**Visit note: belt-driven linear axis, 600 mm stroke**

The customer builds palletisers and loading gantries for packaging halls and looks after them under fixed-price service contracts, so every repair comes out of its own pocket. It wants a ready-made belt-driven linear axis: a carriage running along a beam, supplied bare. The customer adds motor, gearbox, switches and guards. Volume is about 200 a year.

**Performance**
- Stroke 600 mm.
- Thrust 2,600 N; speed 4 m/s; 84 kg accelerated at 30 m/s² from rest. These need not occur together.
- 2,370 N sideways or downward at the carriage's top face, or 500 N m in pitch or yaw.
- Returns to position within 0.2 mm.
- Supports are up to 900 mm apart. The beam may sag 0.5 mm at most.

**Room and mass**
- At most 1,300 mm long, 100 mm wide and 150 mm high, without gearbox.
- Under 20 kg.

**What it must fit**
- Gearbox: 80 mm spigot up to 2.5 mm high, four M8 screws on a 110 mm circle, and a 40 mm keyless bush on its shaft. It gives 100 N m and 1,200 rpm, and must fit on either side at either end.
- Tooling: M8 threads in two rows 74 mm apart, at 0, 40, 80, 90 and 120 mm each way from the middle; four more on a 45 mm square. Two M5 threads 20 mm apart for a sensor flag.
- Frame: M8 T-nuts in slots 40 mm apart.

**Use**
Two shifts in a dry hall with cardboard dust. A fitter must be able to change the belt on site with hand tools, leaving the gearbox where it is.

**Price**
They will pay about €1,400, so we need a factory cost near €800.

Our shop mills, turns, grinds, cuts gears, saws, welds and works sheet. We have regular suppliers for castings, forgings, profiles, mouldings, rubber and plating.

**Design reasoning**

**What the gearbox allows**

The gearbox settles the pulley before anything else. At 2,600 N, 100 N m allows a pitch radius of 38.5 mm. At 1,200 rpm, 4 m/s needs at least 200 mm a turn. With a 10 mm tooth pitch that means 20 to 24 teeth. I take 22: 220 mm a turn, pitch diameter 70.03 mm, 2,600 × 0.035 = 91 N m, and 1,091 rpm at 4 m/s.

Eleven teeth mesh, so each carries 2,600 / 11 = 236 N. On a 32 mm AT10 belt that is 7.4 N per mm of width, about all that a polyurethane tooth takes at low speed. A 25 mm belt would see 9.5. At 4 m/s I expect only about 1,700 N, which the brief permits.

To return to position, neither run may go slack, so I pretension each to 2,800 N. The worst place is at the bumpers beside the drive pulley. There 107 mm of the belt's 2,334 mm free length takes 2,600 × (1 − 107/2,334) = 2,480 N of the thrust, so the short run swings between 320 and 5,280 N. That calls for reinforced cords, good for 7,200 N. They must be the high-flex kind: ordinary reinforced cords want about 25 teeth, and 25 teeth would need 103 N m.

**Where the belt returns**

The upper run lies over the rail. If the lower run passed beneath the beam, the runs would stand more than 112 mm apart, and such a pulley needs over 145 N m. So the lower run goes back through the beam.

Two rails with the belt between them would spread the roll moment better. But two 34 mm blocks and a 36 mm belt way make 104 mm, over the width limit, and a second rail costs money. I use one size 20 rail in the middle, with two flanged blocks 200 mm apart under a 300 mm carriage. Then 500 N m of yaw puts 2,500 N across each block. Blocks 400 mm apart would halve that, but the axis would be 1,478 mm long.

**The beam**

The beam is an 80 × 80 extrusion in 6063-T6, 1,050 mm long, with a second moment of about 145 cm⁴. On 900 mm supports, 2,370 × 900³ / (48 × 70,000 × 1.45 × 10⁶) = 0.35 mm. A similar 60 mm section would sag 1.1 mm, and a 100 mm one would make the axis 151 mm high. The same section in steel would add 11.5 kg. The belt's pretension bows the beam too: 5,600 N at the pulleys' axis, 41 mm above the beam's middle, adds 5,600 × 41 × 900² / (8 × 70,000 × 1.45 × 10⁶) = 0.23 mm.

Our own die is justified: it gives the T-slots, core holes, a channel under the rail and the belt's tunnel in one pass, on 210 m of profile a year. Machining is then limited to ends, holes, a T-nut entry and the rail's seat.

The side load acts about 35 mm above the ball races, which gives the guide 83 N m of roll, and 51.5 mm above the rail's foot: 122 N m, or 61 N m a block. Over the rail's half width of 10 mm, one rail screw can see 6.1 kN. Under the seat only 4 mm of aluminium is left, too little for M5 threads, so the eighteen screws go into a 12 × 6 steel strip in the channel.

**Heads that take a gearbox on four faces**

Both heads are alike, 99 × 99 × 80 mm. An 80 H7 bore runs straight through. Its first 2.5 mm takes the gearbox's spigot, then come a circlip and a 6010 sealed bearing on each side. The two belt runs load the drive pulley with 5,280 + 2,680 = 7,960 N, or 3,980 N a bearing.

The €800 decides how heads, end plates, belt anchors and carriage plate are made. A casting would still need its bores and faces milled, and 400 heads a year don't repay the tooling, so all are milled from 6061-T6 stock.

The pulley is C45. If the bush presses at 80 MPa, the 11.75 mm of hub under the teeth sees a hoop stress of 80 × (31.75² + 20²) / (31.75² − 20²) = 185 MPa, or about 235 MPa combined with the pressure, which leaves 6061 no reserve. Under the journals the wall is only 5 mm, so the bush must sit under the teeth. Loose turned flanges guide the belt and space the bearings.

Each head is screwed to a 15 mm end plate from the beam's side, so the two go on together. Two M8 screws below the head stay reachable; the upper fixings are hidden behind it. There I use a pin in each upper core hole, drawn from the beam's side by a cone-point screw in a cross barrel. I estimate 3.7 kN a pin at 12 N m, still to be tested.

**Holding and tightening the belt**

Tensioning at a head would mean moving the gearbox, so I tension at the carriage. Each belt end lies in a milled anchor with eleven grooves, under a steel clamp plate with eight M4 screws. The anchor sits on its guide block, and four posts carry the carriage plate, so no belt lies in the bolted joint. Two M8 set screws in each end of the carriage push the anchor inward at the height of the cords and pass the pull to the plate, at most 5,280 / 2 = 2,640 N each. The slots leave 15 mm for taking up; at the end of it only 4 mm of the 22 mm set screws would still be in the thread, so four 30 mm ones, not in the parts list yet, must come in the box and replace them from 8 mm on. They keep 12 mm in the thread.

Four M6 screws then clamp plate, anchor and block. At 7 kN each, less a tenth for settling, and with a friction of 0.18 on dry degreased faces, a block grips with 4.5 kN. Yaw asks 2,500 N, or 2,940 N with the slots fully taken up.

**Assembly and belt change**

Strip, rail and blocks go on first, then the two built-up heads, then the anchors. The belt is fed in by turning a pulley. The tunnel's floor lies 0.3 mm below the end plates' sills, and 1.2 mm chamfers lead the belt's end through windows and head. Clamp plates and carriage plate follow, then tensioning at mid-stroke, then the slot screws. For a belt change the carriage plate and clamp plates come off, and the steps from feeding in the belt are repeated; heads and gearbox stay. The axis carries no cables. Switches can sit in a side slot.

**Check against the brief**

- Stroke: met. From bumper to bumper the carriage travels 720 mm: 600 mm of working stroke and 60 mm at each end. With only 600 mm between the bumpers, switches and overrun would come out of the working stroke, and the rubber bumpers are no shock absorbers. From 1.5 m/s the drive brakes at 30 m/s² in 1.5² / (2 × 30) = 38 mm, which leaves 22 mm, or 15 ms, for switch and drive to respond. From 4 m/s it needs 267 mm, so the controller must slow the carriage before the stroke's end. A runaway carriage with 84 kg at 4 m/s brings 86.7 × 4² / 2 = 694 J and could throw its load. Braked on the axis over the 60 mm, it would put 694 / 0.06 + 2,600 = 14,200 N on an end plate, so the manual demands shock absorbers on the customer's frame that catch the load ahead of the bumpers; the end plates' hold on the beam must still be worked out before release.
- Thrust: to be tested. At low speed the teeth on the pulley just carry it, with no margin; in the anchors each tooth holds up to 5,280 / 11 = 480 N and relies on the clamp plate's pressure, whose hold must be worked out first.
- Speed: to be tested. The pulley's 1,091 rpm suits the gearbox; the guide's speed rating is to be confirmed.
- 84 kg at 30 m/s²: missed narrowly. With a 2.7 kg carriage it needs 86.7 × 30 = 2,601 N, and friction, belt and return pulley come on top. A wider belt would mean new pulleys, heads and anchors, so I ask the buyer: would 29 m/s² do? That takes 86.7 × 29 = 2,514 N and leaves 86 N for the rest, which is still to be checked against the measured friction.
- 2,370 N, and 500 N m: to be tested. The grip suffices by calculation; the guide's ratings must cover 83 N m of roll and 2,940 N a block, and the rail screws' class and tightening must be chosen for 6.1 kN.
- Sag: not shown. The beam alone comes to 0.35 + 0.23 = 0.58 mm, over the 0.5 mm allowed. The bolted rail stiffens it, by an amount still to be calculated; if that falls short, the die needs thicker walls.
- Size: met, 1,278 × 90 × 131 mm against 1,300 × 100 × 150 mm.
- Mass: met. I specify 18.4 kg against the limit of 20 kg, the sum of the pieces, to be confirmed by weighing. The steel pulleys make up 1.5 kg of it and the room for overrun 1.1 kg.
- Return to position: to be tested.
- Gearbox: met on all four faces, provided the shaft carries its bush in under the teeth, which start 23 mm from the face; the buyer has yet to confirm that.
- Tooling threads: met, with the M8 rows 74 mm apart and the flag's M5 threads 20 mm apart. The outer rows have only 0.8 mm of wall beside the anchors' seats, and the 45 mm square is 9.7 mm deep, so longer screws would hit the clamp plates.
- T-nuts: met, in slots 40 mm apart. One lower side slot has an entry; the end plates close the others, which need swing-in nuts.
- Dust: to be tested. Bearings are sealed and blocks have wipers, but rail and belt are uncovered and the belt needs the customer's guard.
- Two shifts: no life is shown yet. For guide, belt and bearings it must be calculated from the customer's load cycle, which I still need.
- Belt change: met for the gearbox, but the tooling must come off the carriage.
- Factory cost: not costed. One rail, equal heads and no casting tools serve it, but the sum against €800 is due before release.

The anchor's wall beside each slot screw is only 2.3 mm. It shares the tension screws' push, but even one screw's full load on it alone would be only 2,640 / (2.3 × 11.8) = 97 MPa.

design.py (build123d, millimetres) builds the pieces and their assembly, and ends with product, the parts list, where each made piece names the folder of its shop programs. Its other words: bodies: what moves as one, the first standing still; joins: how the copies of a body hold; joints: a tree, each at 0 in the pose drawn; flexible: thin and springy; stops: copies that meet at the end of a range; couples: gears, screws, belts and cables; order: each copy with the way it comes from, and how far; show: about six seconds of the product at work; stands: false if it is held, hung or bolted down; mounted: what a wall, door or bench holds; in_place: wound, tied or threaded where it sits; carries: the load of its use; yearly: how many are made in a year; spec: the ratings, loads, sizes and flows of such a product; tools: tool points with their payload. Part 1 of 2:

FILE: design.py
"""Belt-driven linear axis: 80 x 80 beam, one size 20 ball rail, AT10 belt, two equal pulley heads."""
import math

from build123d import *


# ---- The axis: X along the beam, Z up from its underside
STROKE = 600
OVERRUN = 60  # at each end, for switches, braking and the customer's shock absorbers
TRAVEL = STROKE + 2 * OVERRUN  # from bumper to bumper
HEIGHT = 131
WIDTH = 80
PULLEY_Z = 81
EDGE = 0.5  # broken edges and lead-ins

# ---- Metric threads: coarse pitch and clearance hole; socket heads: diameter and key
PITCH = {3: 0.5, 4: 0.7, 5: 0.8, 6: 1.0, 8: 1.25, 10: 1.5}
TAP_DRILL = {4: 3.3, 5: 4.2, 6: 5.0, 8: 6.8, 10: 8.5}
CLEARANCE = {3: 3.4, 4: 4.5, 5: 5.5, 6: 6.6, 8: 9.0}
CAP_HEAD = {5: (8.5, 4), 6: (10, 5), 8: (13, 6)}
LOW_HEAD = 4  # DIN 6912 M6: height of the head
WASHER_BORE, WASHER_D, WASHER_T = 6.4, 11, 1.6  # ISO 7092 for M6
CARBIDE_POINT, HSS_POINT = 140, 118
MOUTH = 0.2  # chamfer of a tapped or reamed hole
REAM_STOCK = 0.2
SCREW_TIP = 0.6  # chamfer of a screw's end
SOCKET_DEPTH = 0.55  # of the thread's size

# ---- Head: gearbox face with an 80 H7 x 2.5 pilot and four M8 on a 110 circle, on both sides
HEAD = 99
HEAD_CORNER = 10
GEARBOX_CIRCLE = 110
GEARBOX_SCREW, GEARBOX_THREAD, GEARBOX_DRILLED = 8, 16, 19
PILOT_DEPTH = 2.5
CLIP_GROOVE_D, CLIP_GROOVE_W = 83.5, 2.65  # DIN 472, 80 bore
BELT_POCKET_W, BELT_POCKET_H, BELT_POCKET_DEPTH = 37, 78, 42
POCKET_CORNER = 6.5
HEAD_SCREW, HEAD_SCREW_L, HEAD_THREAD, HEAD_DRILLED = 6, 16, 9.5, 11.2
HEAD_SCREWS_UPPER = [(-23.5, 99), (23.5, 99)]
HEAD_SCREWS_LOWER = [(-30, 51), (30, 51)]
HEAD_SCREWS = HEAD_SCREWS_UPPER + HEAD_SCREWS_LOWER
DOWEL_D, DOWEL_L, DOWEL_REAMED, DOWEL_DRILLED = 5, 12, 6.5, 8
DOWEL_TIGHT, DOWEL_FREE = 4.98, 5.02  # pressed into the head, sliding in the end plate
DOWELS = [(-31, 109), (31, 109)]

# ---- End plate and bumpers
PLATE_T = 15
PLATE_H = PULLEY_Z + HEAD / 2
WINDOW_W, WINDOW_H, WINDOW_CORNER, WINDOW_OFFSET = 37, 9, 3.2, 33.5
FUNNEL = 1.2  # leads the belt's end into the windows and into the head's pocket
HEAD_SCREW_BORE, HEAD_SCREW_SUNK = 11, 7
FOOT_SCREW, FOOT_SCREW_L, FOOT_SCREW_BORE, FOOT_SCREW_SUNK = 8, 30, 14, 8.5
BUMPER_D, BUMPER_L, BUMPER_Y, BUMPER_Z = 20, 15, 29, 120
BUMPER_STUD, BUMPER_STUD_L = 6, 18
STUD_ROOM_D, STUD_ROOM_DEPTH = 7, 4.5  # in the head, for the stud's end
BUMPERS = [(-BUMPER_Y, BUMPER_Z), (BUMPER_Y, BUMPER_Z)]

# ---- Carriage plate: 18 x M8 x 20 for the load, 2 x M5 x 15 for a sensor flag
CARRIAGE_L, CARRIAGE_W, CARRIAGE_T, CARRIAGE_CHAMFER = 300, 90, 25, 2
CHANNEL_W, CHANNEL_DEPTH = 16, 2
LOAD_SCREW, LOAD_THREAD, LOAD_ROW = 8, 20, 37
LOAD_HOLES = [(x, y) for y in (-LOAD_ROW, LOAD_ROW) for x in (-120, -90, -80, -40, 0, 40, 80, 90, 120)]
CENTRE_SQUARE = 45  # four more M8, 9.7 deep over the clamp plates
FLAG_SCREW, FLAG_SPACING, FLAG_DROP = 5, 20, 15.5
RECESS_W, RECESS_DEPTH, SLOT_W, TAKE_UP = 11.2, 5.8, 6.4, 15
# The slot screws' grip carries the yaw moment: block, anchor and plate are degreased where they meet, and left dry.
BLOCK_SCREW, BLOCK_SCREW_L = 6, 25  # class 10.9, set to 8 N m with threadlocker, 7 kN each
SEAT_FROM, SEAT_TO, SEAT_W, SEAT_CORNER = 40, 130.5, 64.4, 3.2  # takes the anchor with 0.2 a side, and leaves 0.8 to the load threads
RELIEF_L, RELIEF_W = 118, 60  # between the seats
BELT_WAY_W, BELT_WAY_Z, CAP_WAY_W = 36, 118.5, 45  # through the ends, for the belt and the blocks' end caps

BEAM_L = TRAVEL + CARRIAGE_L + 2 * BUMPER_L
BEAM_CORNER = 2
GRID = 20  # slots and core holes stand this far from the middle
T_OPENING, T_LIP, T_CHAMBER, T_EDGE = 10.2, 4.5, 20, 0.8
T_SHOULDER, T_DEPTH, T_TOP_DEPTH, T_CORNER = 8, 12.5, 11.5, 1.5  # the top slots leave a wall over the barrels
NUT_ENTRY_L, NUT_ENTRY_W, NUT_ENTRY_CORNER = 38, 19, 5.5  # lets T-nuts into the lower slot; it is on the rear side
CORE_D = TAP_DRILL[FOOT_SCREW]
CORE_THREAD = 26
BOSS, PIN_BOSS, BOSS_CHAMFER, CORNER_VOID, VOID_CORNER = 7, 6.4, 4, 4, 1
SKIN, SLOT_WALL, WEB, WEB_FILLET, DIE_FILLET = 3, 2.4, 1.8, 1.5, 0.4
TUNNEL_W, TUNNEL_DROP = 36, 0.3  # carries the belt's end from window to window, just under their sills
TUNNEL_FLOOR = PULLEY_Z - WINDOW_OFFSET - WINDOW_H / 2 - TUNNEL_DROP
STRIP_WAY_W, STRIP_WAY_H, LEDGE_GAP, LEDGE_T = 12.6, 6.4, 7, 1.8
RAIL_SEAT_W, RAIL_SEAT_DEPTH = 20.1, 0.5
STRIP_W, STRIP_T = 12, 6

# ---- Connectors that draw the end plates onto the beam, behind the heads. A barrel stops flush on the floor of its bore,
# where its tongue takes a groove of the extrusion; its cone screw, set to 12 N m with threadlocker, draws the pin with 3.7 kN.
BARREL_D, BARREL_PLAY, BARREL_FROM_END = 15, 0.1, 28
BARREL_SLOT_W, BARREL_SLOT_DEPTH = 1.5, 0.8
BARREL_L, TONGUE_W, TONGUE_L, BARREL_FLOOR, TONGUE_GROOVE_W, TONGUE_GROOVE_DEPTH = 27, 8, 1.5, 2, 8.3, 2.5
CONE_SCREW, CONE_SCREW_L, CONE_TIP, CONE_KEY, CONE_SUNK = 10, 20, 2.5, 5, 0.1
BARREL_THREAD, BARREL_DRILLED, BARREL_CROSS_HOLE = 20.5, 22, 10.2
PIN_D, PIN_PLAY, PIN_L, PIN_TAPER, PIN_DRILLED = 10, 0.05, 43, 2, 46  # the pins also dowel plate to beam
PIN_HEAD_D, PIN_HEAD_H, PIN_FLATS, PIN_PILOT = 14, 4.8, 10.2, 3
PIN_POCKET_L, PIN_POCKET_W, PIN_POCKET_DEPTH = 16.4, 10.4, 5  # keeps the pin's seat facing its screw
PIN_DRAW = 0.7  # the seat's axis stands off the screw's by the draw that is left
PIN_SEAT_X = BARREL_FROM_END - PIN_DRAW
PIN_SEAT_DEPTH = CONE_SUNK + CONE_SCREW_L + CONE_TIP / 2 + PIN_DRAW - (WIDTH / 2 - GRID)  # of its apex, past the pin's axis
PINS = [(y, WIDTH / 2 + GRID) for y in (-GRID, GRID)]

# ---- Ball guide, size 20, flanged blocks on a 53 x 40 pattern
RAIL_W, RAIL_H, RAIL_PITCH, RAIL_HOLES = 20, 20.5, 60, 18
RAIL_L = BEAM_L - 1
RAIL_Z = WIDTH - RAIL_SEAT_DEPTH
RAIL_SCREW, RAIL_SCREW_L, RAIL_HOLE, RAIL_BORE, RAIL_BORE_DEPTH = 5, 25, 6, 9.5, 8.5
RAIL_FOOT, RAIL_WAIST_W, RAIL_WAIST, RAIL_CROWN_W, RAIL_RIDGE, RACE_R = 5.5, 15, (8.5, 12.5), 14.5, (15.5, 17.5), 3
BLOCK_X, BLOCK_W, BLOCK_H, BLOCK_L, BLOCK_STEEL_L = 100, 63, 30, 75, 51  # under the carriage
BLOCK_BODY_W, BLOCK_LIFT, BLOCK_FLANGE, BLOCK_THREAD, BLOCK_SCALLOP, BLOCK_PLAY = 44, 4.6, 13.5, 8, 9.5, 0.05
BLOCK_ALONG, BLOCK_ACROSS = 40, 53
CAP_DROP, CAP_CORNER, WIPER_T = 1, 2, 2
NIPPLE_FLATS, NIPPLE_L, NIPPLE_Z, NIPPLE_SCREW, NIPPLE_THREAD, PORT_DEPTH = 6, 3, 25, 4, 8, 10
CAP_SCREW, CAP_SCREW_L, CAP_SCREW_HEAD_D, CAP_SCREW_HEAD_H, CAP_SCREW_KEY, CAP_THREAD = 3, 16, 5.7, 1.65, 2, 6
CAP_HOLES = [(-16, 14), (16, 14)]
CAP_L = (BLOCK_L - BLOCK_STEEL_L) / 2
BLOCK_TOP = RAIL_Z + BLOCK_H
RAIL_X = [(k - (RAIL_HOLES - 1) / 2) * RAIL_PITCH for k in range(RAIL_HOLES)]
BLOCK_HOLES = [(x * BLOCK_ALONG / 2, y * BLOCK_ACROSS / 2) for x in (-1, 1) for y in (-1, 1)]

# ---- Belt 32 AT10 and its 22-tooth steel pulleys, bored 40 H7 for a keyless bush, which is seated under the teeth.
# At the bumpers the full thrust moves 2,480 N in the short run: it then carries 320 to 5,280 N of the 7,200 that its cords allow.
PRETENSION, BELT_STIFFNESS = 2800, 1.8e6  # N in each run; N for a strain of 1
BELT_W, BELT_PITCH, BELT_BACK = 32, 10, 2
TOOTH_H, TOOTH_TIP, TOOTH_FLANK = 2.5, 5, 25  # AT10 tooth
PULLEY_BORE = 40
TEETH, PULLEY_D, PULLEY_FACE = 22, 68.2, 34
# AT10 grooves of ISO 17396, 2.35 deep: the belt rides on the tips of its teeth, which the pretension presses 0.15 into the floors.
GROOVE_ROOT_D, GROOVE_ROOT_W, GROOVE_FILLET = 63.5, 5.4, 0.6
PITCH_R = TEETH * BELT_PITCH / (2 * math.pi)
PULLEY_X = BEAM_L / 2 + PLATE_T + HEAD / 2
STEP_D, STEP_L = 54, 1.7
FLANGE_D, FLANGE_T, FLANGE_RIM, FLANGE_BOSS_D, FLANGE_L, FLANGE_PLAY = 76, 1.4, 0.9, 59, 1.9, 0.06

# ---- Bearings 6010-2RS C3 and circlips DIN 472 80 x 2.5
BEARING_BORE, BEARING_D, BEARING_W = 50, 80, 16
JOURNAL_TIGHT = 0.015  # an m5 seat, ground
INNER_RING_D, SEAL_D, SEAL_T, SEAL_SUNK = 59.8, 72.8, 1.5, 0.5
OUTER_RING_BORE, BALL_D, BALLS, CAGE_W, BALL_PLAY, LIP_PLAY = 70.2, 8.7, 14, 2, 0.02, 0.05
CLIP_T, CLIP_BACK, CLIP_ECCENTRIC, CLIP_LUG, CLIP_EYE, CLIP_EYE_R, CLIP_EYE_ANGLE = 2.5, 7, 1.5, 8.5, 3, 36.5, 26
CLIP_GAP_ANGLES = (-52, -40)  # where each head's circlips open
BALL_CIRCLE_R = (BEARING_BORE + BEARING_D) / 4
BEARING_Y = PULLEY_FACE / 2 + FLANGE_L
HUB_L = 2 * (BEARING_Y + BEARING_W)

# ---- Belt anchors: one keyed on each block. Four posts carry the carriage plate, metal on metal; between them a clamp plate
# holds all eleven teeth on screws of its own. Two set screws in each end of the carriage push the anchor inward, in the plane
# of the belt's cords, and pass the thrust to the plate. The belt is drawn tensioned; the slots are left for taking it up again.
ANCHOR_FROM, ANCHOR_NECK_END, ANCHOR_STEP, ANCHOR_TO, ANCHOR_NECK_W, ANCHOR_CORNER = 16, 60, 70, 127.5, 59, 1.5
ANCHOR_W, ANCHOR_HOLE = 64, 6.4  # ISO 273 fine for M6; the wall of 2.3 beside each hole shares the tension screws' push
ANCHOR_T, POST_FROM, POST_Y = 11.8, 7, 20.4  # a post begins 7 from its screw
KEY_DROP, KEY_PLAY, KEY_WAY_W, CAP_WAY_CORNER = 2.5, 0.1, 44.4, 3.2  # lips round the block's body and beside its end caps
SADDLE_DROP, RAIL_WAY_W, RAIL_WAY_DEPTH = 12, 24, 8
BED_W, BED_TEETH, BED_ROOM, RUN_OUT_L, RUN_OUT_W = 32.5, 11, 0.3, 7.8, 3.2  # the belt lies between walls
BELT_SQUEEZE = 0.2  # the clamp plate presses the belt's back into the bed, then seats on the anchor
TENSION_SCREW, TENSION_SCREW_L, TENSION_TIP, TENSION_KEY, TENSION_Y, TENSION_Z = 8, 22, 5.5, 4, 25.5, 116  # behind the bumpers
CLAMP_T, CLAMP_CORNER, CLAMP_PLAY = 4, 1, 0.5
CLAMP_SCREW, CLAMP_SCREW_L, CLAMP_THREAD, CLAMP_DRILLED, CLAMP_SINK_D, CLAMP_KEY = 4, 10, 9, 11, 8.96, 2.5
CLAMP_HOLES = [(x, y) for x in (27, 53, 94, 106) for y in (-23.5, 23.5)]
POSTS = [(BLOCK_X - BLOCK_ALONG / 2 - POST_FROM, BLOCK_X - BLOCK_ALONG / 2 + POST_FROM), (BLOCK_X + BLOCK_ALONG / 2 - POST_FROM, ANCHOR_TO)]
LAND_Z = PULLEY_Z + PULLEY_D / 2 - BLOCK_TOP  # the crests of the bed, over the block
BED_Z = LAND_Z - TOOTH_H - BED_ROOM
CLAMP_Z = LAND_Z + BELT_BACK - BELT_SQUEEZE
ANCHOR_TOP = BLOCK_TOP + ANCHOR_T
CARRIAGE_X = -TRAVEL / 2
BELT_PATH = 4 * PULLEY_X + TEETH * BELT_PITCH
BELT_TEETH = 254  # as cut from the roll
STRETCH = round(PRETENSION / BELT_STIFFNESS * BELT_TEETH * BELT_PITCH, 1)
FIRST_TOOTH = (BELT_PATH - (BELT_TEETH - 1) * BELT_PITCH - STRETCH) / 2
BED_GROOVES = [FIRST_TOOTH + k * BELT_PITCH for k in range(BED_TEETH)]
BELT_START = PULLEY_X + CARRIAGE_X + FIRST_TOOTH

BELOW = (Align.CENTER, Align.CENTER, Align.MAX)
ABOVE = (Align.CENTER, Align.CENTER, Align.MIN)


def tan(degrees):
    return math.tan(math.radians(degrees))


def polar(radius, degrees):
    return radius * math.cos(math.radians(degrees)), radius * math.sin(math.radians(degrees))


def mirrored(half):
    """A whole outline from its right half."""
    return half + [(-u, v) for u, v in reversed(half)]


def half_section(points):
    """A closed outline of (radius, z) points, to be revolved about Z."""
    with BuildSketch(Plane.XZ) as section:
        with BuildLine():
            Polyline(*points, close=True)
        make_face()
    return section.sketch


def stepped_hole(d, depth, drill, drilled):
    """The room of a tapped or reamed hole: chamfered mouth at z = 0, finished size, then the drill and its point."""
    point = drill / 2 / tan(CARBIDE_POINT / 2)
    with BuildPart() as hole:
        revolve(half_section([(0, 0), (d / 2 + MOUTH, 0), (d / 2, -MOUTH), (d / 2, -depth), (drill / 2, -depth),
                              (drill / 2, -drilled), (0, -drilled - point)]), Axis.Z)
    return hole.part


def drilled_hole(d, depth):
    """The room of a plain blind hole with a lead-in."""
    with BuildPart() as hole:
        revolve(half_section([(0, 0), (d / 2 + EDGE, 0), (d / 2, -EDGE), (d / 2, -depth), (0, -depth - d / 2 / tan(HSS_POINT / 2))]), Axis.Z)
    return hole.part


def tapped_hole(size, depth, drilled):
    return stepped_hole(size, depth, TAP_DRILL[size], drilled)


def tapped_through(size, depth):
    return stepped_hole(size, depth, TAP_DRILL[size], depth + EDGE)


def dowel_hole(d):
    return stepped_hole(d, DOWEL_REAMED, DOWEL_D - REAM_STOCK, DOWEL_DRILLED)


def facing(origin, normal):
    return Plane(origin=origin, z_dir=normal).location


# ======== Frame

def t_slot(depth):
    """A slot in the upper face, about the beam's middle; its flanks slope at 45 degrees."""
    face = WIDTH / 2
    half = [(T_OPENING / 2 + T_EDGE, face), (T_OPENING / 2, face - T_EDGE), (T_OPENING / 2, face - T_LIP), (T_CHAMBER / 2, face - T_LIP),
            (T_CHAMBER / 2, face - T_SHOULDER), (T_CHAMBER / 2 + T_SHOULDER - depth, face - depth)]
    with BuildSketch() as slot:
        Polygon(*mirrored(half)[::-1], align=None)
        fillet(vertices().sort_by(Axis.Y)[:4], T_CORNER)
    return slot.sketch


def beam_section():
    """The extrusion about its middle. Two webs join the upper core holes to the lower ones, and the belt's floor joins the webs."""
    face = WIDTH / 2
    lip, floor, boss, roof = face - T_LIP, TUNNEL_FLOOR - face, GRID - BOSS, GRID - PIN_BOSS
    ledge, tunnel = lip - STRIP_WAY_H, TUNNEL_W / 2
    barrel_floor = face - BARREL_L - BARREL_FLOOR
    groove, above, below = barrel_floor + TONGUE_GROOVE_DEPTH, GRID + TONGUE_GROOVE_W / 2, GRID - TONGUE_GROOVE_W / 2
    neck = STRIP_WAY_W / 2 + ledge - LEDGE_T - above
    upper = [(STRIP_WAY_W / 2, lip), (STRIP_WAY_W / 2, ledge), (LEDGE_GAP / 2, ledge), (LEDGE_GAP / 2, ledge - LEDGE_T),
             (STRIP_WAY_W / 2, ledge - LEDGE_T), (neck, above), (groove, above), (groove, below), (barrel_floor, below),
             (barrel_floor, roof), (tunnel, roof), (tunnel, floor)]
    arm = GRID - T_CHAMBER / 2 - SLOT_WALL
    slope = GRID - T_CHAMBER / 2 + face - T_SHOULDER - SLOT_WALL * math.sqrt(2)
    side = [(tunnel + WEB, -boss), (slope - boss, -boss), (slope - arm, -arm), (face - SKIN, -arm),
            (face - SKIN, arm), (slope - arm, arm), (slope - roof, roof), (tunnel + WEB, roof)]
    lower = [(tunnel, floor - WEB), (tunnel, -boss), (boss + BOSS_CHAMFER, -boss), (boss, -boss - BOSS_CHAMFER),
             (boss, boss - slope), (arm, arm - slope), (arm, SKIN - face)]
    with BuildSketch() as tunnel_void:
        Polygon(*mirrored(upper)[::-1], align=None)
        fillet(vertices(), DIE_FILLET)
    with BuildSketch() as lower_void:
        Polygon(*mirrored(lower)[::-1], align=None)
        fillet(vertices().filter_by_position(Axis.Y, -boss - EDGE, -boss + EDGE), DIE_FILLET)
        fillet(vertices().filter_by(lambda corner: abs(corner.Y + boss) > EDGE), WEB_FILLET)
    with BuildSketch() as side_voids:
        Polygon(*side, align=None)
        fillet(vertices(), WEB_FILLET)
        mirror(about=Plane.YZ)
    with BuildSketch() as section:
        RectangleRounded(WIDTH, WIDTH, BEAM_CORNER)
        for turn in range(0, 360, 90):
            with Locations(Rot(0, 0, turn)), Locations((-GRID, 0), (GRID, 0)):
                add(t_slot(T_DEPTH if turn else T_TOP_DEPTH), mode=Mode.SUBTRACT)
        add([tunnel_void.sketch, lower_void.sketch, side_voids.sketch], mode=Mode.SUBTRACT)
        with GridLocations(2 * GRID, 2 * GRID, 2, 2):
            Circle(CORE_D / 2, mode=Mode.SUBTRACT)
        with GridLocations(WIDTH - 2 * T_LIP, WIDTH - 2 * T_LIP, 2, 2):
            RectangleRounded(CORNER_VOID, CORNER_VOID, VOID_CORNER, mode=Mode.SUBTRACT)
    return section.sketch


def make_beam():
    with BuildPart() as beam:
        with BuildSketch(Plane.YZ):
            with Locations((0, WIDTH / 2)):
                add(beam_section())
        extrude(amount=BEAM_L / 2, both=True)
        # Seat and screw holes of the rail
        with Locations((0, 0, WIDTH)):
            Box(BEAM_L, RAIL_SEAT_W, RAIL_SEAT_DEPTH, align=BELOW, mode=Mode.SUBTRACT)
        with Locations(*[(x, 0, WIDTH) for x in RAIL_X]):
            Cylinder(CLEARANCE[RAIL_SCREW] / 2, T_LIP + EDGE, align=BELOW, mode=Mode.SUBTRACT)
        # Entry for T-nuts
        with BuildSketch(Plane.XZ.offset(-WIDTH / 2)):
            with Locations((0, WIDTH / 2 - GRID)):
                RectangleRounded(NUT_ENTRY_L, NUT_ENTRY_W, NUT_ENTRY_CORNER)
        extrude(amount=T_LIP + EDGE, mode=Mode.SUBTRACT)
        for end in (-1, 1):
            for side in (-1, 1):
                # Lower core holes tapped, upper ones reamed for the connector pins, cross bores for their barrels
                with Locations(facing((end * BEAM_L / 2, side * GRID, WIDTH / 2 - GRID), (end, 0, 0))):
                    Cylinder(FOOT_SCREW / 2, CORE_THREAD, align=BELOW, mode=Mode.SUBTRACT)
                with Locations(facing((end * BEAM_L / 2, side * GRID, WIDTH / 2 + GRID), (end, 0, 0))):
                    add(drilled_hole(PIN_D, PIN_DRILLED), mode=Mode.SUBTRACT)
                with Locations(facing((end * (BEAM_L / 2 - BARREL_FROM_END), side * WIDTH / 2, WIDTH / 2 + GRID), (0, side, 0))):
                    Cylinder(BARREL_D / 2, BARREL_L, align=BELOW, mode=Mode.SUBTRACT)
    return beam.part


def make_nut_strip():
    with BuildPart() as strip:
        Box(RAIL_L, STRIP_W, STRIP_T, align=BELOW)
        with Locations(*[(x, 0, 0) for x in RAIL_X]):
            add(tapped_through(RAIL_SCREW, STRIP_T), mode=Mode.SUBTRACT)
    return strip.part


def make_end_plate():
    """Its face toward the beam is x = 0, the head stands on x = -PLATE_T."""
    inward, outward = (1, 0, 0), (-1, 0, 0)
    with BuildPart() as plate:
        with BuildSketch(Plane.YZ):
            Rectangle(WIDTH, PLATE_H, align=(Align.CENTER, Align.MIN))
            chamfer(vertices(), EDGE)
            with Locations((0, PULLEY_Z + WINDOW_OFFSET), (0, PULLEY_Z - WINDOW_OFFSET)):
                RectangleRounded(WINDOW_W, WINDOW_H, WINDOW_CORNER, mode=Mode.SUBTRACT)
        extrude(amount=-PLATE_T)
        head_side, beam_side = (face.inner_wires().sort_by(Axis.Z) for face in faces().filter_by(Axis.X).sort_by(Axis.X))
        chamfer([*head_side.edges(), *beam_side[0].edges()], FUNNEL)
        with Locations(*[facing((0, y, z), inward) for y, z in HEAD_SCREWS]):
            CounterBoreHole(CLEARANCE[HEAD_SCREW] / 2, HEAD_SCREW_BORE / 2, HEAD_SCREW_SUNK)
        with Locations(*[facing((-PLATE_T, y, WIDTH / 2 - GRID), outward) for y in (-GRID, GRID)]):
            CounterBoreHole(CLEARANCE[FOOT_SCREW] / 2, FOOT_SCREW_BORE / 2, FOOT_SCREW_SUNK)
        with Locations(*[facing((0, y, z), inward) for y, z in PINS]):
            add(stepped_hole(PIN_D, PLATE_T, PIN_D - REAM_STOCK, PLATE_T + EDGE), mode=Mode.SUBTRACT)
        with BuildSketch(Plane.YZ.offset(-PLATE_T)):
            with Locations(*PINS):
                RectangleRounded(PIN_POCKET_L, PIN_POCKET_W, WINDOW_CORNER)
        extrude(amount=PIN_POCKET_DEPTH, mode=Mode.SUBTRACT)
        with Locations(*[facing((0, y, z), inward) for y, z in BUMPERS]):
            add(tapped_through(BUMPER_STUD, PLATE_T), mode=Mode.SUBTRACT)
        with Locations(*[facing((-PLATE_T, y, z), outward) for y, z in DOWELS]):
            add(dowel_hole(DOWEL_FREE), mode=Mode.SUBTRACT)
    return plate.part


def make_head():
    """About the pulley's axis, which is Y; the end plate lies on its +X face."""
    with BuildPart() as head:
        with BuildSketch(Plane.XZ):
            Rectangle(HEAD, HEAD)
            fillet(vertices().group_by(Axis.X)[0], HEAD_CORNER)
            Circle(BEARING_D / 2, mode=Mode.SUBTRACT)
        extrude(amount=WIDTH / 2, both=True)
        rims = [edge for face in faces().filter_by(Axis.Y) for edge in face.edges() if edge.bounding_box().min.X < HEAD / 2 - EDGE]
        chamfer(rims, EDGE)
        for side in (-1, 1):
            with Locations(facing((0, side * (WIDTH / 2 - PILOT_DEPTH), 0), (0, side, 0))):
                Cylinder(CLIP_GROOVE_D / 2, CLIP_GROOVE_W, align=BELOW, mode=Mode.SUBTRACT)
            corners = [polar(GEARBOX_CIRCLE / 2, angle) for angle in range(45, 360, 90)]
            with Locations(*[facing((x, side * WIDTH / 2, z), (0, side, 0)) for x, z in corners]):
                add(tapped_hole(GEARBOX_SCREW, GEARBOX_THREAD, GEARBOX_DRILLED), mode=Mode.SUBTRACT)
        with BuildSketch(Plane.YZ.offset(HEAD / 2)):
            RectangleRounded(BELT_POCKET_W, BELT_POCKET_H, POCKET_CORNER)
        extrude(amount=-BELT_POCKET_DEPTH, mode=Mode.SUBTRACT)
        chamfer(faces().sort_by(Axis.X)[-1].inner_wires().edges(), FUNNEL)
        with Locations(*[facing((HEAD / 2, y, z - PULLEY_Z), (1, 0, 0)) for y, z in HEAD_SCREWS]):
            add(tapped_hole(HEAD_SCREW, HEAD_THREAD, HEAD_DRILLED), mode=Mode.SUBTRACT)
        with Locations(*[facing((HEAD / 2, y, z - PULLEY_Z), (1, 0, 0)) for y, z in DOWELS]):
            add(dowel_hole(DOWEL_TIGHT), mode=Mode.SUBTRACT)
        with Locations(*[facing((HEAD / 2, y, z - PULLEY_Z), (1, 0, 0)) for y, z in BUMPERS]):
            Hole(STUD_ROOM_D / 2, STUD_ROOM_DEPTH)
    return head.part


def make_connector_barrel():
    """Its face, flush with the beam's side, is z = 0; the pin and the tongue run along X, the screwdriver's slot across."""
    with BuildPart() as barrel:
        Cylinder((BARREL_D - BARREL_PLAY) / 2, BARREL_L + TONGUE_L, align=BELOW)
        chamfer(edges().filter_by(GeomType.CIRCLE), EDGE)
        with Locations(*[(0, side * (TONGUE_W + BARREL_D) / 2, -BARREL_L) for side in (-1, 1)]):
            Box(BARREL_D, BARREL_D, TONGUE_L, align=BELOW, mode=Mode.SUBTRACT)
        Box(BARREL_SLOT_W, BARREL_D, BARREL_SLOT_DEPTH, align=BELOW, mode=Mode.SUBTRACT)
        add(tapped_hole(CONE_SCREW, BARREL_THREAD, BARREL_DRILLED), mode=Mode.SUBTRACT)
        with Locations((0, 0, GRID - WIDTH / 2)):
            Cylinder(BARREL_CROSS_HOLE / 2, BARREL_D, rotation=(0, 90, 0), mode=Mode.SUBTRACT)
    return barrel.part


def make_connector_pin():
    """z = 0 is the beam's end. The cone screw enters the seat from +X, bears along its far side and draws the pin in."""
    r, head, shoulder = (PIN_D - PIN_PLAY) / 2, PIN_HEAD_D / 2, PIN_POCKET_DEPTH - PLATE_T
    top = shoulder - PIN_HEAD_H
    with BuildPart() as pin:
        revolve(half_section([(0, PIN_L), (r - PIN_TAPER, PIN_L), (r, PIN_L - PIN_TAPER), (r, shoulder), (head, shoulder),
                              (head, top + EDGE), (head - EDGE, top), (0, top)]), Axis.Z)
        with Locations(*[(0, side * (PIN_FLATS + PIN_HEAD_D) / 2, shoulder) for side in (-1, 1)]):
            Box(PIN_HEAD_D, PIN_HEAD_D, PIN_HEAD_H, align=BELOW, mode=Mode.SUBTRACT)
        with Locations(facing((-PIN_SEAT_DEPTH, 0, PIN_SEAT_X), (1, 0, 0))):
            Cone(0, PIN_D, PIN_D, align=ABOVE, mode=Mode.SUBTRACT)
            Cylinder(PIN_PILOT / 2, PIN_D, mode=Mode.SUBTRACT)
    return pin.part


def make_bumper():
    """Rubber buffer 20 x 15 on an M6 x 18 stud: an end stop at low speed, no shock absorber."""
    with BuildPart() as bumper:
        Cylinder(BUMPER_D / 2, BUMPER_L, align=ABOVE)
        fillet(edges().sort_by(Axis.Z)[-1], EDGE)
        Cylinder(BUMPER_STUD / 2, BUMPER_STUD_L, align=BELOW)
        chamfer(edges().sort_by(Axis.Z)[0], EDGE)
    return bumper.part


# ======== Pulleys and belt

def pulley_section():
    """AT10 grooves, one of them on +X."""
    root, depth = GROOVE_ROOT_D / 2, PULLEY_D - GROOVE_ROOT_D
    mouth = GROOVE_ROOT_W / 2 + depth * tan(TOOTH_FLANK)
    with BuildSketch() as section:
        Circle(PULLEY_D / 2)
        with PolarLocations(root, TEETH):
            Polygon((0, -GROOVE_ROOT_W / 2), (depth, -mouth), (depth, mouth), (0, GROOVE_ROOT_W / 2), align=None, mode=Mode.SUBTRACT)
        fillet(vertices(), GROOVE_FILLET)
    return section.sketch


def make_pulley():
    """Axis Z."""
    with BuildPart() as pulley:
        extrude(pulley_section(), PULLEY_FACE / 2, both=True)
        Cylinder(STEP_D / 2, PULLEY_FACE + 2 * STEP_L)
        Cylinder((BEARING_BORE + JOURNAL_TIGHT) / 2, HUB_L)
        Hole(PULLEY_BORE / 2)
        hub_ends = edges().group_by(Axis.Z)
        chamfer(hub_ends[0] + hub_ends[-1], EDGE)
    return pulley.part


def make_pulley_flange():
    """z = 0 lies on the teeth and leans away at the rim to lead the belt; the boss bears on the inner ring."""
    bore = (STEP_D + FLANGE_PLAY) / 2
    with BuildPart() as flange:
        revolve(half_section([(bore, EDGE), (bore + EDGE, 0), (PULLEY_D / 2, 0), (FLANGE_D / 2, FLANGE_T - FLANGE_RIM), (FLANGE_D / 2, FLANGE_T),
                              (FLANGE_BOSS_D / 2, FLANGE_T), (FLANGE_BOSS_D / 2, FLANGE_L), (bore, FLANGE_L)]), Axis.Z)
    return flange.part


def belt_place(run):
    """The place and heading of the belt's pitch line, so far along it from the top of the drive pulley, in the XZ plane."""
    span, wrap = 2 * PULLEY_X, TEETH * BELT_PITCH / 2
    half, run = divmod(run % (2 * (span + wrap)), span + wrap)
    turned = max(run - span, 0) / wrap * 180
    x, z = polar(PITCH_R, 90 - turned)
    x += min(run, span) - PULLEY_X
    return Location((-x, -z), 180 - turned) if half else Location((x, z), -turned)


def tooth_runs():
    """How far along the pitch line each tooth lies; the belt is stretched between its anchors."""
    free = BELT_TEETH - 2 * BED_TEETH + 1
    return [BELT_START + k * BELT_PITCH + STRETCH * min(max(k + 1 - BED_TEETH, 0), free) / free for k in range(-1, BELT_TEETH + 1)]


def pulley_angle(run):
    """How far a pulley is turned about Y so that its grooves take the belt's teeth, where the belt runs onto it."""
    return min(tooth - run for tooth in tooth_runs() if tooth >= run) / BELT_PITCH * 360 / TEETH - 90


def make_belt():
    land = PULLEY_D / 2 - PITCH_R
    root = TOOTH_TIP / 2 + TOOTH_H * tan(TOOTH_FLANK)
    toothed = []
    for run in tooth_runs():
        bent = root * PITCH_R / (PULLEY_D / 2) if abs(belt_place(run).position.X) > PULLEY_X else root
        for at, u, v in ((-bent, 0, land), (0, -TOOTH_TIP / 2, land - TOOTH_H), (0, TOOTH_TIP / 2, land - TOOTH_H), (bent, 0, land)):
            toothed.append((belt_place(run + at) * Pos(u, v)).position)
    with BuildPart() as belt:
        with BuildSketch(Plane.XZ):
            SlotCenterToCenter(2 * PULLEY_X, PULLEY_D + 2 * BELT_BACK)
            Polygon(*toothed[::-1], align=None, mode=Mode.SUBTRACT)
        extrude(amount=BELT_W / 2, both=True)
    return belt.part


def make_bearing_inner():
    with BuildPart() as ring:
        Cylinder(INNER_RING_D / 2, BEARING_W, align=ABOVE)
        Hole(BEARING_BORE / 2)
        chamfer(edges().filter_by(GeomType.CIRCLE).group_by(SortBy.RADIUS)[0], EDGE)
        with Locations((0, 0, BEARING_W / 2)):
            Torus(BALL_CIRCLE_R, BALL_D / 2 + BALL_PLAY, mode=Mode.SUBTRACT)
    return ring.part


def make_bearing_outer():
    with BuildPart() as ring:
        Cylinder(BEARING_D / 2, BEARING_W, align=ABOVE)
        chamfer(edges().filter_by(GeomType.CIRCLE), EDGE)
        Hole(OUTER_RING_BORE / 2)
        with Locations((0, 0, 0), (0, 0, BEARING_W - SEAL_SUNK - SEAL_T)):
            Cylinder(SEAL_D / 2, SEAL_SUNK + SEAL_T, align=ABOVE, mode=Mode.SUBTRACT)
        with Locations((0, 0, BEARING_W / 2)):
            Torus(BALL_CIRCLE_R, BALL_D / 2 + BALL_PLAY, mode=Mode.SUBTRACT)
    return ring.part


def make_bearing_balls():
    with BuildPart() as balls:
        with BuildSketch(Plane.XY.offset(BEARING_W / 2)):
            Circle(BALL_CIRCLE_R + CAGE_W / 2)
            Circle(BALL_CIRCLE_R - CAGE_W / 2, mode=Mode.SUBTRACT)
        extrude(amount=CAGE_W / 2, both=True)
        with Locations((0, 0, BEARING_W / 2)):
            with PolarLocations(BALL_CIRCLE_R, BALLS):
                Sphere(BALL_D / 2)
    return balls.part


def make_bearing_seal():
    with BuildPart() as seal:
        Cylinder(SEAL_D / 2, SEAL_T, align=ABOVE)
        Hole(INNER_RING_D / 2 + LIP_PLAY)
    return seal.part


def make_circlip():
    """As it sits in its groove, open toward +X."""
    r = CLIP_GROOVE_D / 2
    gap = CLIP_EYE_ANGLE - math.degrees(CLIP_EYE / CLIP_EYE_R)
    eyes = [polar(CLIP_EYE_R, side * CLIP_EYE_ANGLE) for side in (-1, 1)]
    with BuildPart() as clip:
        with BuildSketch():
            Circle(r)
            with Locations((CLIP_ECCENTRIC, 0)):
                Circle(r - CLIP_BACK + CLIP_ECCENTRIC, mode=Mode.SUBTRACT)
            with Locations(*eyes):
                Circle(CLIP_EYE_R - r + CLIP_LUG)
                Circle(CLIP_EYE / 2, mode=Mode.SUBTRACT)
            Polygon((0, 0), polar(2 * r, -gap), polar(2 * r, gap), align=None, mode=Mode.SUBTRACT)
        extrude(amount=CLIP_T)
    return clip.part


# ======== Guide

def rail_section(play=0):
    """Across the rail, from its foot: two ball races a side, above and below the ridge."""
    half, waist = RAIL_W / 2 + play, RAIL_WAIST_W / 2 + play
    with BuildSketch(Plane.YZ) as section:
        with BuildLine():
            Polyline((0, 0), (half, 0), (half, RAIL_FOOT), (waist, RAIL_WAIST[0]), (waist, RAIL_WAIST[1] - play))
            RadiusArc((waist, RAIL_WAIST[1] - play), (half, RAIL_RIDGE[0] - play), RACE_R)
            Line((half, RAIL_RIDGE[0] - play), (half, RAIL_RIDGE[1] + play))
            RadiusArc((half, RAIL_RIDGE[1] + play), (RAIL_CROWN_W / 2 + play, RAIL_H + play), RACE_R)
            Line((RAIL_CROWN_W / 2 + play, RAIL_H + play), (0, RAIL_H + play))
            mirror(about=Plane.YZ)
        make_face()
    return section.sketch


def make_rail():
    with BuildPart() as rail:
        extrude(rail_section(), RAIL_L / 2, both=True)
        with Locations(*[(x, 0, RAIL_H) for x in RAIL_X]):
            CounterBoreHole(RAIL_HOLE / 2, RAIL_BORE / 2, RAIL_BORE_DEPTH)
    return rail.part


def make_guide_block():
    """The steel body, from the rail's foot."""
    flange = BLOCK_H - BLOCK_FLANGE
    outline = [(BLOCK_BODY_W / 2, BLOCK_LIFT), (BLOCK_W / 2, flange), (BLOCK_W / 2, BLOCK_H - EDGE), (BLOCK_W / 2 - EDGE, BLOCK_H)]
    with BuildPart() as block:
        with BuildSketch(Plane.YZ):
            Polygon(*mirrored(outline), align=None)
        extrude(amount=BLOCK_STEEL_L / 2, both=True)
        extrude(rail_section(BLOCK_PLAY), BLOCK_L, both=True, mode=Mode.SUBTRACT)
        with Locations(*[(x, y, BLOCK_H) for x, y in BLOCK_HOLES]):
            Hole(BLOCK_SCREW / 2, BLOCK_THREAD)
        with BuildSketch(Plane.XY.offset(BLOCK_H - BLOCK_THREAD)):
            with GridLocations(BLOCK_ALONG, BLOCK_W, 2, 2):
                SlotCenterToCenter(BLOCK_W - BLOCK_ACROSS, BLOCK_SCALLOP, rotation=90)
        extrude(amount=-BLOCK_H, mode=Mode.SUBTRACT)
        with Locations(*[facing((end * BLOCK_STEEL_L / 2, y, z), (end, 0, 0)) for end in (-1, 1) for y, z in CAP_HOLES]):
            Hole(CAP_SCREW / 2, CAP_THREAD)
    return block.part


def make_block_end_cap():
    """Turns the balls and carries the wiper; x = 0 lies on the steel body."""
    top = BLOCK_H - CAP_DROP
    with BuildPart() as cap:
        for inset, start, thickness in ((0, 0, CAP_L - WIPER_T), (EDGE, CAP_L - WIPER_T, WIPER_T)):
            with BuildSketch(Plane.YZ.offset(start)):
                with Locations((0, (top + BLOCK_LIFT) / 2)):
                    RectangleRounded(BLOCK_BODY_W - 2 * inset, top - BLOCK_LIFT - 2 * inset, CAP_CORNER - inset)
            extrude(amount=thickness)
        extrude(rail_section(2 * BLOCK_PLAY), BLOCK_L, both=True, mode=Mode.SUBTRACT)
        with Locations(*[facing((CAP_L, y, z), (1, 0, 0)) for y, z in CAP_HOLES]):
            Hole(CLEARANCE[CAP_SCREW] / 2)
        with Locations(facing((CAP_L, 0, NIPPLE_Z), (1, 0, 0))):
            Hole(NIPPLE_SCREW / 2, PORT_DEPTH)
    return cap.part


def make_end_cap_screw():
    with BuildPart() as screw:
        Cylinder(CAP_SCREW_HEAD_D / 2, CAP_SCREW_HEAD_H, align=ABOVE)
        fillet(edges().sort_by(Axis.Z)[-1], CAP_SCREW_HEAD_H - EDGE)
        Cylinder(CAP_SCREW / 2, CAP_SCREW_L, align=BELOW)
        extrude(hexagon(CAP_SCREW_KEY, CAP_SCREW_HEAD_H), EDGE - CAP_SCREW_HEAD_H, mode=Mode.SUBTRACT)
    return screw.part


def make_grease_nipple():
    """Funnel type: a needle nozzle reaches it between rail and belt."""
    r = NIPPLE_SCREW / 2
    with BuildPart() as nipple:
        extrude(hexagon(NIPPLE_FLATS, 0), NIPPLE_L)
        Cylinder(r, NIPPLE_THREAD, align=BELOW)
        with Locations((0, 0, NIPPLE_L)):
            Cone(EDGE, r, r - EDGE, align=BELOW, mode=Mode.SUBTRACT)
    return nipple.part


# ======== Carriage

def slot_centres():
    return [(side * (BLOCK_X + x - TAKE_UP / 2), y) for side in (-1, 1) for x, y in BLOCK_HOLES]


def make_carriage_plate():
    """Its top face is z = 0."""
    underside = Plane.XY.offset(-CARRIAGE_T)
    base = HEIGHT - CARRIAGE_T
    with BuildPart() as plate:
        Box(CARRIAGE_L, CARRIAGE_W, CARRIAGE_T, align=BELOW)
        chamfer(edges().filter_by(Axis.X).group_by(Axis.Z)[-1], CARRIAGE_CHAMFER)
        with BuildSketch(Plane.YZ):
            Polygon(*mirrored([(CHANNEL_W / 2, -CHANNEL_DEPTH), (CHANNEL_W / 2 + CHANNEL_DEPTH, 0)]), align=None)
        extrude(amount=CARRIAGE_L / 2, both=True, mode=Mode.SUBTRACT)
        # Underside: seats of the anchors and the relief between them on one level, ways through the ends
        with BuildSketch(underside):
            RectangleRounded(RELIEF_L, RELIEF_W, POCKET_CORNER)
            with GridLocations(SEAT_FROM + SEAT_TO, 0, 2, 1):
                RectangleRounded(SEAT_TO - SEAT_FROM, SEAT_W, SEAT_CORNER)
        extrude(amount=ANCHOR_TOP - base, mode=Mode.SUBTRACT)
        for width, roof in ((BELT_WAY_W, BELT_WAY_Z), (CAP_WAY_W, BLOCK_TOP)):
            with BuildSketch(underside):
                Rectangle(CARRIAGE_L, width)
            extrude(amount=roof - base, mode=Mode.SUBTRACT)
        with Locations(*[facing((end * CARRIAGE_L / 2, y, TENSION_Z - HEIGHT), (end, 0, 0)) for end in (-1, 1) for y in (-TENSION_Y, TENSION_Y)]):
            add(tapped_through(TENSION_SCREW, CARRIAGE_L / 2 - SEAT_TO + EDGE), mode=Mode.SUBTRACT)
        # Slots in which blocks and anchors take up the belt
        for width, depth in ((RECESS_W, RECESS_DEPTH), (SLOT_W, CARRIAGE_T)):
            with BuildSketch():
                with Locations(*slot_centres()):
                    SlotCenterToCenter(TAKE_UP, width)
            extrude(amount=-depth, mode=Mode.SUBTRACT)
        with Locations(*LOAD_HOLES):
            add(tapped_hole(LOAD_SCREW, LOAD_THREAD, CARRIAGE_T + EDGE), mode=Mode.SUBTRACT)
        with GridLocations(CENTRE_SQUARE, CENTRE_SQUARE, 2, 2):
            add(tapped_through(LOAD_SCREW, HEIGHT - ANCHOR_TOP), mode=Mode.SUBTRACT)
        with Locations(*[facing((side * FLAG_SPACING / 2, -CARRIAGE_W / 2, -FLAG_DROP), (0, -1, 0)) for side in (-1, 1)]):
            add(tapped_through(FLAG_SCREW, (CARRIAGE_W - RELIEF_W) / 2), mode=Mode.SUBTRACT)
    return plate.part


def anchor_outline():
    return [(ANCHOR_FROM, ANCHOR_NECK_W / 2), (ANCHOR_NECK_END, ANCHOR_NECK_W / 2),
            (ANCHOR_STEP, ANCHOR_W / 2), (ANCHOR_TO - ANCHOR_CORNER, ANCHOR_W / 2), (ANCHOR_TO, ANCHOR_W / 2 - ANCHOR_CORNER)]


def make_belt_anchor():
    """x from the carriage's middle, z = 0 on the block."""
    half = anchor_outline()
    lip, run_out = BLOCK_STEEL_L / 2 + KEY_PLAY, (BED_W + RUN_OUT_W) / 2
    crest = TOOTH_TIP / 2 + TOOTH_H * tan(TOOTH_FLANK)
    groove = [(TOOTH_TIP / 2 - BED_ROOM * tan(TOOTH_FLANK), BED_Z), (crest, LAND_Z), (RUN_OUT_L / 2, LAND_Z), (RUN_OUT_L / 2, ANCHOR_T)]
    with BuildPart() as anchor:
        with BuildSketch(Plane.XY.offset(-KEY_DROP)):
            Polygon(*[(x, -y) for x, y in half], *half[::-1], align=None)
        extrude(amount=KEY_DROP + ANCHOR_T)
        # Seat on the block, between lips
        with BuildSketch(Plane.XZ):
            with Locations((BLOCK_X, 0)):
                Polygon(*mirrored([(lip + EDGE, -KEY_DROP), (lip, EDGE - KEY_DROP), (lip, 0)]), align=None)
        extrude(amount=ANCHOR_W, both=True, mode=Mode.SUBTRACT)
        with BuildSketch():
            with Locations((BLOCK_X, 0)):
                RectangleRounded(2 * (BLOCK_X - ANCHOR_NECK_END), KEY_WAY_W, CAP_WAY_CORNER)
        extrude(amount=-KEY_DROP, mode=Mode.SUBTRACT)
        # Saddle astride the rail
        with Locations(((ANCHOR_FROM + ANCHOR_NECK_END) / 2, 0, -SADDLE_DROP)):
            Box(ANCHOR_NECK_END - ANCHOR_FROM, ANCHOR_NECK_W, SADDLE_DROP, align=ABOVE)
            Box(ANCHOR_NECK_END - ANCHOR_FROM, RAIL_WAY_W, RAIL_WAY_DEPTH, align=ABOVE, mode=Mode.SUBTRACT)
        # Seat of the clamp plate, which leaves the four posts
        with BuildSketch(Plane.XY.offset(CLAMP_Z)):
            Rectangle(2 * ANCHOR_TO, ANCHOR_W)
            for start, end in POSTS:
                with Locations(*[((start + end) / 2, side * (POST_Y + ANCHOR_W) / 2) for side in (-1, 1)]):
                    Rectangle(end - start, ANCHOR_W - POST_Y, mode=Mode.SUBTRACT)
        extrude(amount=ANCHOR_T, mode=Mode.SUBTRACT)
        # Toothed bed; each groove runs out into the walls that guide the belt
        with Locations((0, 0, LAND_Z)):
            Box(2 * ANCHOR_TO, BED_W, ANCHOR_T, align=ABOVE, mode=Mode.SUBTRACT)
        with BuildSketch(Plane.XZ):
            with Locations(*[(x, 0) for x in BED_GROOVES]):
                Polygon(*mirrored(groove), align=None)
        extrude(amount=run_out, both=True, mode=Mode.SUBTRACT)
        with BuildSketch(Plane.XY.offset(BED_Z)):
            with Locations(*[(x, side * run_out) for x in BED_GROOVES for side in (-1, 1)]):
                SlotOverall(RUN_OUT_L, RUN_OUT_W)
        extrude(amount=ANCHOR_T, mode=Mode.SUBTRACT)
        with Locations(*[(BLOCK_X + x, y, ANCHOR_T) for x, y in BLOCK_HOLES]):
            Hole(ANCHOR_HOLE / 2, ANCHOR_T)
        with Locations(*[(x, y, CLAMP_Z) for x, y in CLAMP_HOLES]):
            add(tapped_hole(CLAMP_SCREW, CLAMP_THREAD, CLAMP_DRILLED), mode=Mode.SUBTRACT)
    return anchor.part


def clamp_outline():
    """One side, notched for the anchor's posts."""
    (first, second), (third, end) = POSTS
    wide, narrow = ANCHOR_NECK_W / 2, POST_Y - CLAMP_PLAY
    steps = [(first - CLAMP_PLAY, wide, narrow), (second + CLAMP_PLAY, narrow, wide), (third - CLAMP_PLAY, wide, narrow)]
    return [(ANCHOR_FROM, wide), *[(x, y) for x, *ys in steps for y in ys], (end, narrow)]


def make_clamp_plate():
    """x from the carriage's middle."""
    half = clamp_outline()
    with BuildPart() as plate:
        with BuildSketch():
            Polygon(*[(x, -y) for x, y in half], *half[::-1], align=None)
            fillet(vertices(), CLAMP_CORNER)
        extrude(amount=CLAMP_T)
        with Locations(*[(x, y, CLAMP_T) for x, y in CLAMP_HOLES]):
            CounterSinkHole(CLEARANCE[CLAMP_SCREW] / 2, CLAMP_SINK_D / 2, counter_sink_angle=90)
    return plate.part


# ======== Fasteners

def hexagon(flats, z):
    with BuildSketch(Plane.XY.offset(z)) as section:
        RegularPolygon(flats / 2, 6, major_radius=False)
    return section.sketch


def make_cap_screw(size, length, height=None):
    """ISO 4762, or DIN 6912 with the height of its low head."""
    head, key = CAP_HEAD[size]
    height = height or size
    with BuildPart() as screw:
        Cylinder(head / 2, height, align=ABOVE)
        chamfer(edges().sort_by(Axis.Z)[-1], size / 10)
        Cylinder(size / 2, length, align=BELOW)
        chamfer(edges().sort_by(Axis.Z)[0], SCREW_TIP)
        extrude(hexagon(key, height), -SOCKET_DEPTH * size, mode=Mode.SUBTRACT)
    return screw.part


def make_slot_washer():
    """ISO 7092; z = 0 lies under the screw's head."""
    with BuildPart() as washer:
        Cylinder(WASHER_D / 2, WASHER_T, align=BELOW)
        Hole(WASHER_BORE / 2)
    return washer.part

def make_clamp_screw():
    """ISO 10642."""
    r, head = CLAMP_SCREW / 2, CLAMP_SINK_D / 2
    with BuildPart() as screw:
        revolve(half_section([(0, 0), (head, 0), (r, r - head), (r, SCREW_TIP - CLAMP_SCREW_L),
                              (r - SCREW_TIP, -CLAMP_SCREW_L), (0, -CLAMP_SCREW_L)]), Axis.Z)
        extrude(hexagon(CLAMP_KEY, 0), -SOCKET_DEPTH * CLAMP_SCREW, mode=Mode.SUBTRACT)
    return screw.part


def make_set_screw(size, length, point, key):
    """ISO 4026 or ISO 4027, by the diameter of its point."""
    r, tip = size / 2, point / 2
    with BuildPart() as screw:
        revolve(half_section([(0, 0), (r - SCREW_TIP, 0), (r, -SCREW_TIP), (r, r - tip - length), (tip, -length), (0, -length)]), Axis.Z)
        extrude(hexagon(key, 0), -SOCKET_DEPTH * size, mode=Mode.SUBTRACT)
    return screw.part


def make_dowel():
    """ISO 2338."""
    with BuildPart() as dowel:
        Cylinder(DOWEL_D / 2, DOWEL_L, align=ABOVE)
        chamfer(edges().filter_by(GeomType.CIRCLE), EDGE)
    return dowel.part


if __name__ == "__main__":
    beam, nut_strip, rail, belt = make_beam(), make_nut_strip(), make_rail(), make_belt()
    end_plate, head, bumper, dowel = make_end_plate(), make_head(), make_bumper(), make_dowel()
    barrel, pin, cone_screw = make_connector_barrel(), make_connector_pin(), make_set_screw(CONE_SCREW, CONE_SCREW_L, CONE_TIP, CONE_KEY)
    pulley, flange, circlip = make_pulley(), make_pulley_flange(), make_circlip()
    inner, outer, balls, seal = make_bearing_inner(), make_bearing_outer(), make_bearing_balls(), make_bearing_seal()
    block, end_cap, end_cap_screw, nipple = make_guide_block(), make_block_end_cap(), make_end_cap_screw(), make_grease_nipple()
    carriage_plate, anchor, clamp_plate = make_carriage_plate(), make_belt_anchor(), make_clamp_plate()
    rail_screw, head_screw = make_cap_screw(RAIL_SCREW, RAIL_SCREW_L), make_cap_screw(HEAD_SCREW, HEAD_SCREW_L)
    foot_screw, block_screw = make_cap_screw(FOOT_SCREW, FOOT_SCREW_L), make_cap_screw(BLOCK_SCREW, BLOCK_SCREW_L, LOW_HEAD)
    tension_screw = make_set_screw(TENSION_SCREW, TENSION_SCREW_L, TENSION_TIP, TENSION_KEY)
    clamp_screw, slot_washer = make_clamp_screw(), make_slot_washer()

    along, back = Rot(0, 90, 0), Rot(0, -90, 0)
    ends = [Rot(0, 0, turn) * Pos(-BEAM_L / 2, 0, 0) for turn in (0, 180)]
    axles = [Pos(x, 0, PULLEY_Z) for x in (-PULLEY_X, PULLEY_X)]
    sides = [Rot(90, 0, 0), Rot(-90, 0, 0)]
    hubs = [axle * side for axle in axles for side in sides]
    wraps = [BELT_PATH, 2 * PULLEY_X]
    barrels = [end * Pos(BARREL_FROM_END, 0, WIDTH / 2 + GRID) * side * Pos(0, 0, WIDTH / 2) for end in ends for side in sides]
    halves = [Pos(CARRIAGE_X, 0, 0) * Rot(0, 0, turn) for turn in (180, 0)]
    blocks = [half * Pos(BLOCK_X, 0, RAIL_Z) for half in halves]
    caps = [place * Rot(0, 0, turn) * Pos(BLOCK_STEEL_L / 2, 0, 0) for place in blocks for turn in (0, 180)]
    clamps = [half * Pos(0, 0, BLOCK_TOP + CLAMP_Z) for half in halves]
    jacks = [half * Pos(ANCHOR_TO + TENSION_SCREW_L, y, TENSION_Z) * along for half in halves for y in (-TENSION_Y, TENSION_Y)]
    slots = [half * Pos(BLOCK_X + x, y, HEIGHT - RECESS_DEPTH + WASHER_T) for half in halves for x, y in BLOCK_HOLES]

    assembly = Compound(children=[
        Location((0, 0, 0)) * beam,  # Beam-1
        Location((0, 0, WIDTH - T_LIP)) * nut_strip,  # Nut strip-1
        Location((0, 0, RAIL_Z)) * rail,  # Rail-1
        *[Pos(x, 0, RAIL_Z + RAIL_H - RAIL_BORE_DEPTH) * rail_screw for x in RAIL_X],  # Rail screw
        *[end * end_plate for end in ends],  # End plate
        *[end * Pos(-PLATE_T - HEAD / 2, 0, PULLEY_Z) * head for end in ends],  # Head
        *[end * Pos(-HEAD_SCREW_SUNK, y, z) * along * head_screw for end in ends for y, z in HEAD_SCREWS],  # Head screw
        *[end * Pos(-PLATE_T - DOWEL_L / 2, y, z) * along * dowel for end in ends for y, z in DOWELS],  # Dowel
        *[end * Pos(FOOT_SCREW_SUNK - PLATE_T, y, WIDTH / 2 - GRID) * back * foot_screw for end in ends for y in (-GRID, GRID)],  # Foot screw
        *[end * Pos(0, y, z) * along * Rot(0, 0, math.copysign(90, y)) * pin for end in ends for y, z in PINS],  # Connector pin
        *[place * barrel for place in barrels],  # Connector barrel
        *[place * Pos(0, 0, -CONE_SUNK) * cone_screw for place in barrels],  # Cone screw
        *[end * Pos(0, y, z) * along * bumper for end in ends for y, z in BUMPERS],  # Bumper
        *[axle * Rot(0, pulley_angle(run), 0) * sides[0] * pulley for axle, run in zip(axles, wraps)],  # Pulley
        *[hub * Pos(0, 0, PULLEY_FACE / 2) * flange for hub in hubs],  # Pulley flange
        *[hub * Pos(0, 0, BEARING_Y) * inner for hub in hubs],  # Bearing inner ring
        *[hub * Pos(0, 0, BEARING_Y) * outer for hub in hubs],  # Bearing outer ring
        *[hub * Pos(0, 0, BEARING_Y) * balls for hub in hubs],  # Bearing balls
        *[hub * Pos(0, 0, BEARING_Y + z) * seal for hub in hubs for z in (SEAL_SUNK, BEARING_W - SEAL_SUNK - SEAL_T)],  # Bearing seal
        *[axle * Rot(0, -gap, 0) * side * Pos(0, 0, HUB_L / 2) * circlip for axle, gap in zip(axles, CLIP_GAP_ANGLES) for side in sides],  # Circlip
        Location((0, 0, PULLEY_Z)) * belt,  # Belt-1
        *[place * block for place in blocks],  # Guide block
        *[place * end_cap for place in caps],  # Block end cap
        *[place * Pos(CAP_L, y, z) * along * end_cap_screw for place in caps for y, z in CAP_HOLES],  # End cap screw
        *[place * Pos(BLOCK_L / 2, 0, NIPPLE_Z) * along * nipple for place in blocks],  # Grease nipple
        *[half * Pos(0, 0, BLOCK_TOP) * anchor for half in halves],  # Belt anchor
        *[place * clamp_plate for place in clamps],  # Clamp plate
        *[place * Pos(x, y, CLAMP_T) * clamp_screw for place in clamps for x, y in CLAMP_HOLES],  # Clamp screw
        Location((CARRIAGE_X, 0, HEIGHT)) * carriage_plate,  # Carriage plate-1
        *[place * tension_screw for place in jacks],  # Tension screw
        *[slot * slot_washer for slot in slots],  # Slot washer
        *[slot * block_screw for slot in slots],  # Block screw
    ])


def copies(name, *numbers):
    return [f"{name}-{n}" for n in numbers]


def thread(male, size, start, end):
    return {"male": male, "d": size, "pitch": PITCH[size], "from": list(start), "to": list(end)}


def put(names, way, travel):
    return {"put": names, "from": way, "travel": travel}


def bearing_parts(n):
    return [f"Bearing inner ring-{n}", f"Bearing outer ring-{n}", f"Bearing balls-{n}", *copies("Bearing seal", 2 * n - 1, 2 * n)]


def block_parts(n):
    return [f"Guide block-{n}", *copies("Block end cap", 2 * n - 1, 2 * n), *copies("End cap screw", *range(4 * n - 3, 4 * n + 1)), f"Grease nipple-{n}"]


def head_steps(n, out):
    """Head n is built on the bench and pushed onto the beam's end, which faces the way out along X."""
    near, far = 2 * n - 1, 2 * n
    inward, outward, front, rear = [-out, 0, 0], [out, 0, 0], [0, -1, 0], [0, 1, 0]
    return [
        {"group": f"pulley {n}", "steps": [
            {"put": [f"Pulley-{n}"]},
            put([f"Pulley flange-{near}"], front, 25), put(bearing_parts(near), front, 20),
            put([f"Pulley flange-{far}"], rear, 25), put(bearing_parts(far), rear, 20)]},
        {"group": f"end plate {n}", "steps": [{"put": [f"End plate-{n}"]}, put(copies("Connector pin", near, far), outward, 60)]},
        {"group": f"head {n}", "steps": [
            {"put": [f"Head-{n}"]},
            put([f"Circlip-{far}"], rear, 10), put([f"@pulley {n}"], front, 80), put([f"Circlip-{near}"], front, 10),
            put(copies("Dowel", near, far), inward, 10), put([f"@end plate {n}"], inward, 10),
            put(copies("Head screw", *range(4 * n - 3, 4 * n + 1)), inward, 25), put(copies("Bumper", near, far), inward, 15)]},
        put([f"Connector barrel-{near if n == 1 else far}"], front, 30), put([f"Connector barrel-{far if n == 1 else near}"], rear, 30),
        put([f"@head {n}"], outward, 50), put(copies("Foot screw", near, far), outward, 40),
        put([f"Cone screw-{near if n == 1 else far}"], front, 20), put([f"Cone screw-{far if n == 1 else near}"], rear, 20)]


UP = [0, 0, 1]
GREY, ZINC, BLACK = "#666673 anodised aluminium", "zinc steel", "blackened steel"
GUIDE = "linear ball guide size 20, rail with two flanged blocks"
BEARING = "ball bearing 6010-2RS C3, 50 x 80 x 16"
CLAMP_SCREWS = copies("Clamp screw", *range(1, 2 * len(CLAMP_HOLES) + 1))
TRAVEL_PER_DEGREE = TEETH * BELT_PITCH / 360
THRUST, SIDE_LOAD, TORQUE = 2600, 2370, 91  # N along the beam, N across it or downward, N m at the pulley
PAYLOAD = 84

# Sold as a bare axis: motor, gearbox, brake, encoder, switches and their cables are the buyer's,
# and so is the guard over the open belt and the gaps that the carriage closes.
product = {
    "name": "Belt-driven linear axis 80 x 80, 600 stroke",
    "yearly": 200,
    "pieces": {
        "Beam": {"folder": "beam", "material": "aluminium 6063-T6", "finish": "aluminium"},
        "Nut strip": {"folder": "nut_strip", "material": "mild steel S235", "finish": ZINC},
        "End plate": {"folder": "end_plate", "material": "aluminium 6061-T6", "finish": GREY},
        "Head": {"folder": "head", "material": "aluminium 6061-T6", "finish": GREY},
        "Connector barrel": {"folder": "connector_barrel", "material": "free-cutting steel 11SMnPb30", "finish": ZINC},
        "Connector pin": {"folder": "connector_pin", "material": "steel C45", "finish": ZINC},
        "Pulley": {"folder": "pulley", "material": "steel C45", "finish": ZINC},
        "Pulley flange": {"folder": "pulley_flange", "material": "mild steel S235", "finish": ZINC},
        "Carriage plate": {"folder": "carriage_plate", "material": "aluminium 6061-T6", "finish": GREY},
        "Belt anchor": {"folder": "belt_anchor", "material": "aluminium 6061-T6", "finish": "aluminium"},
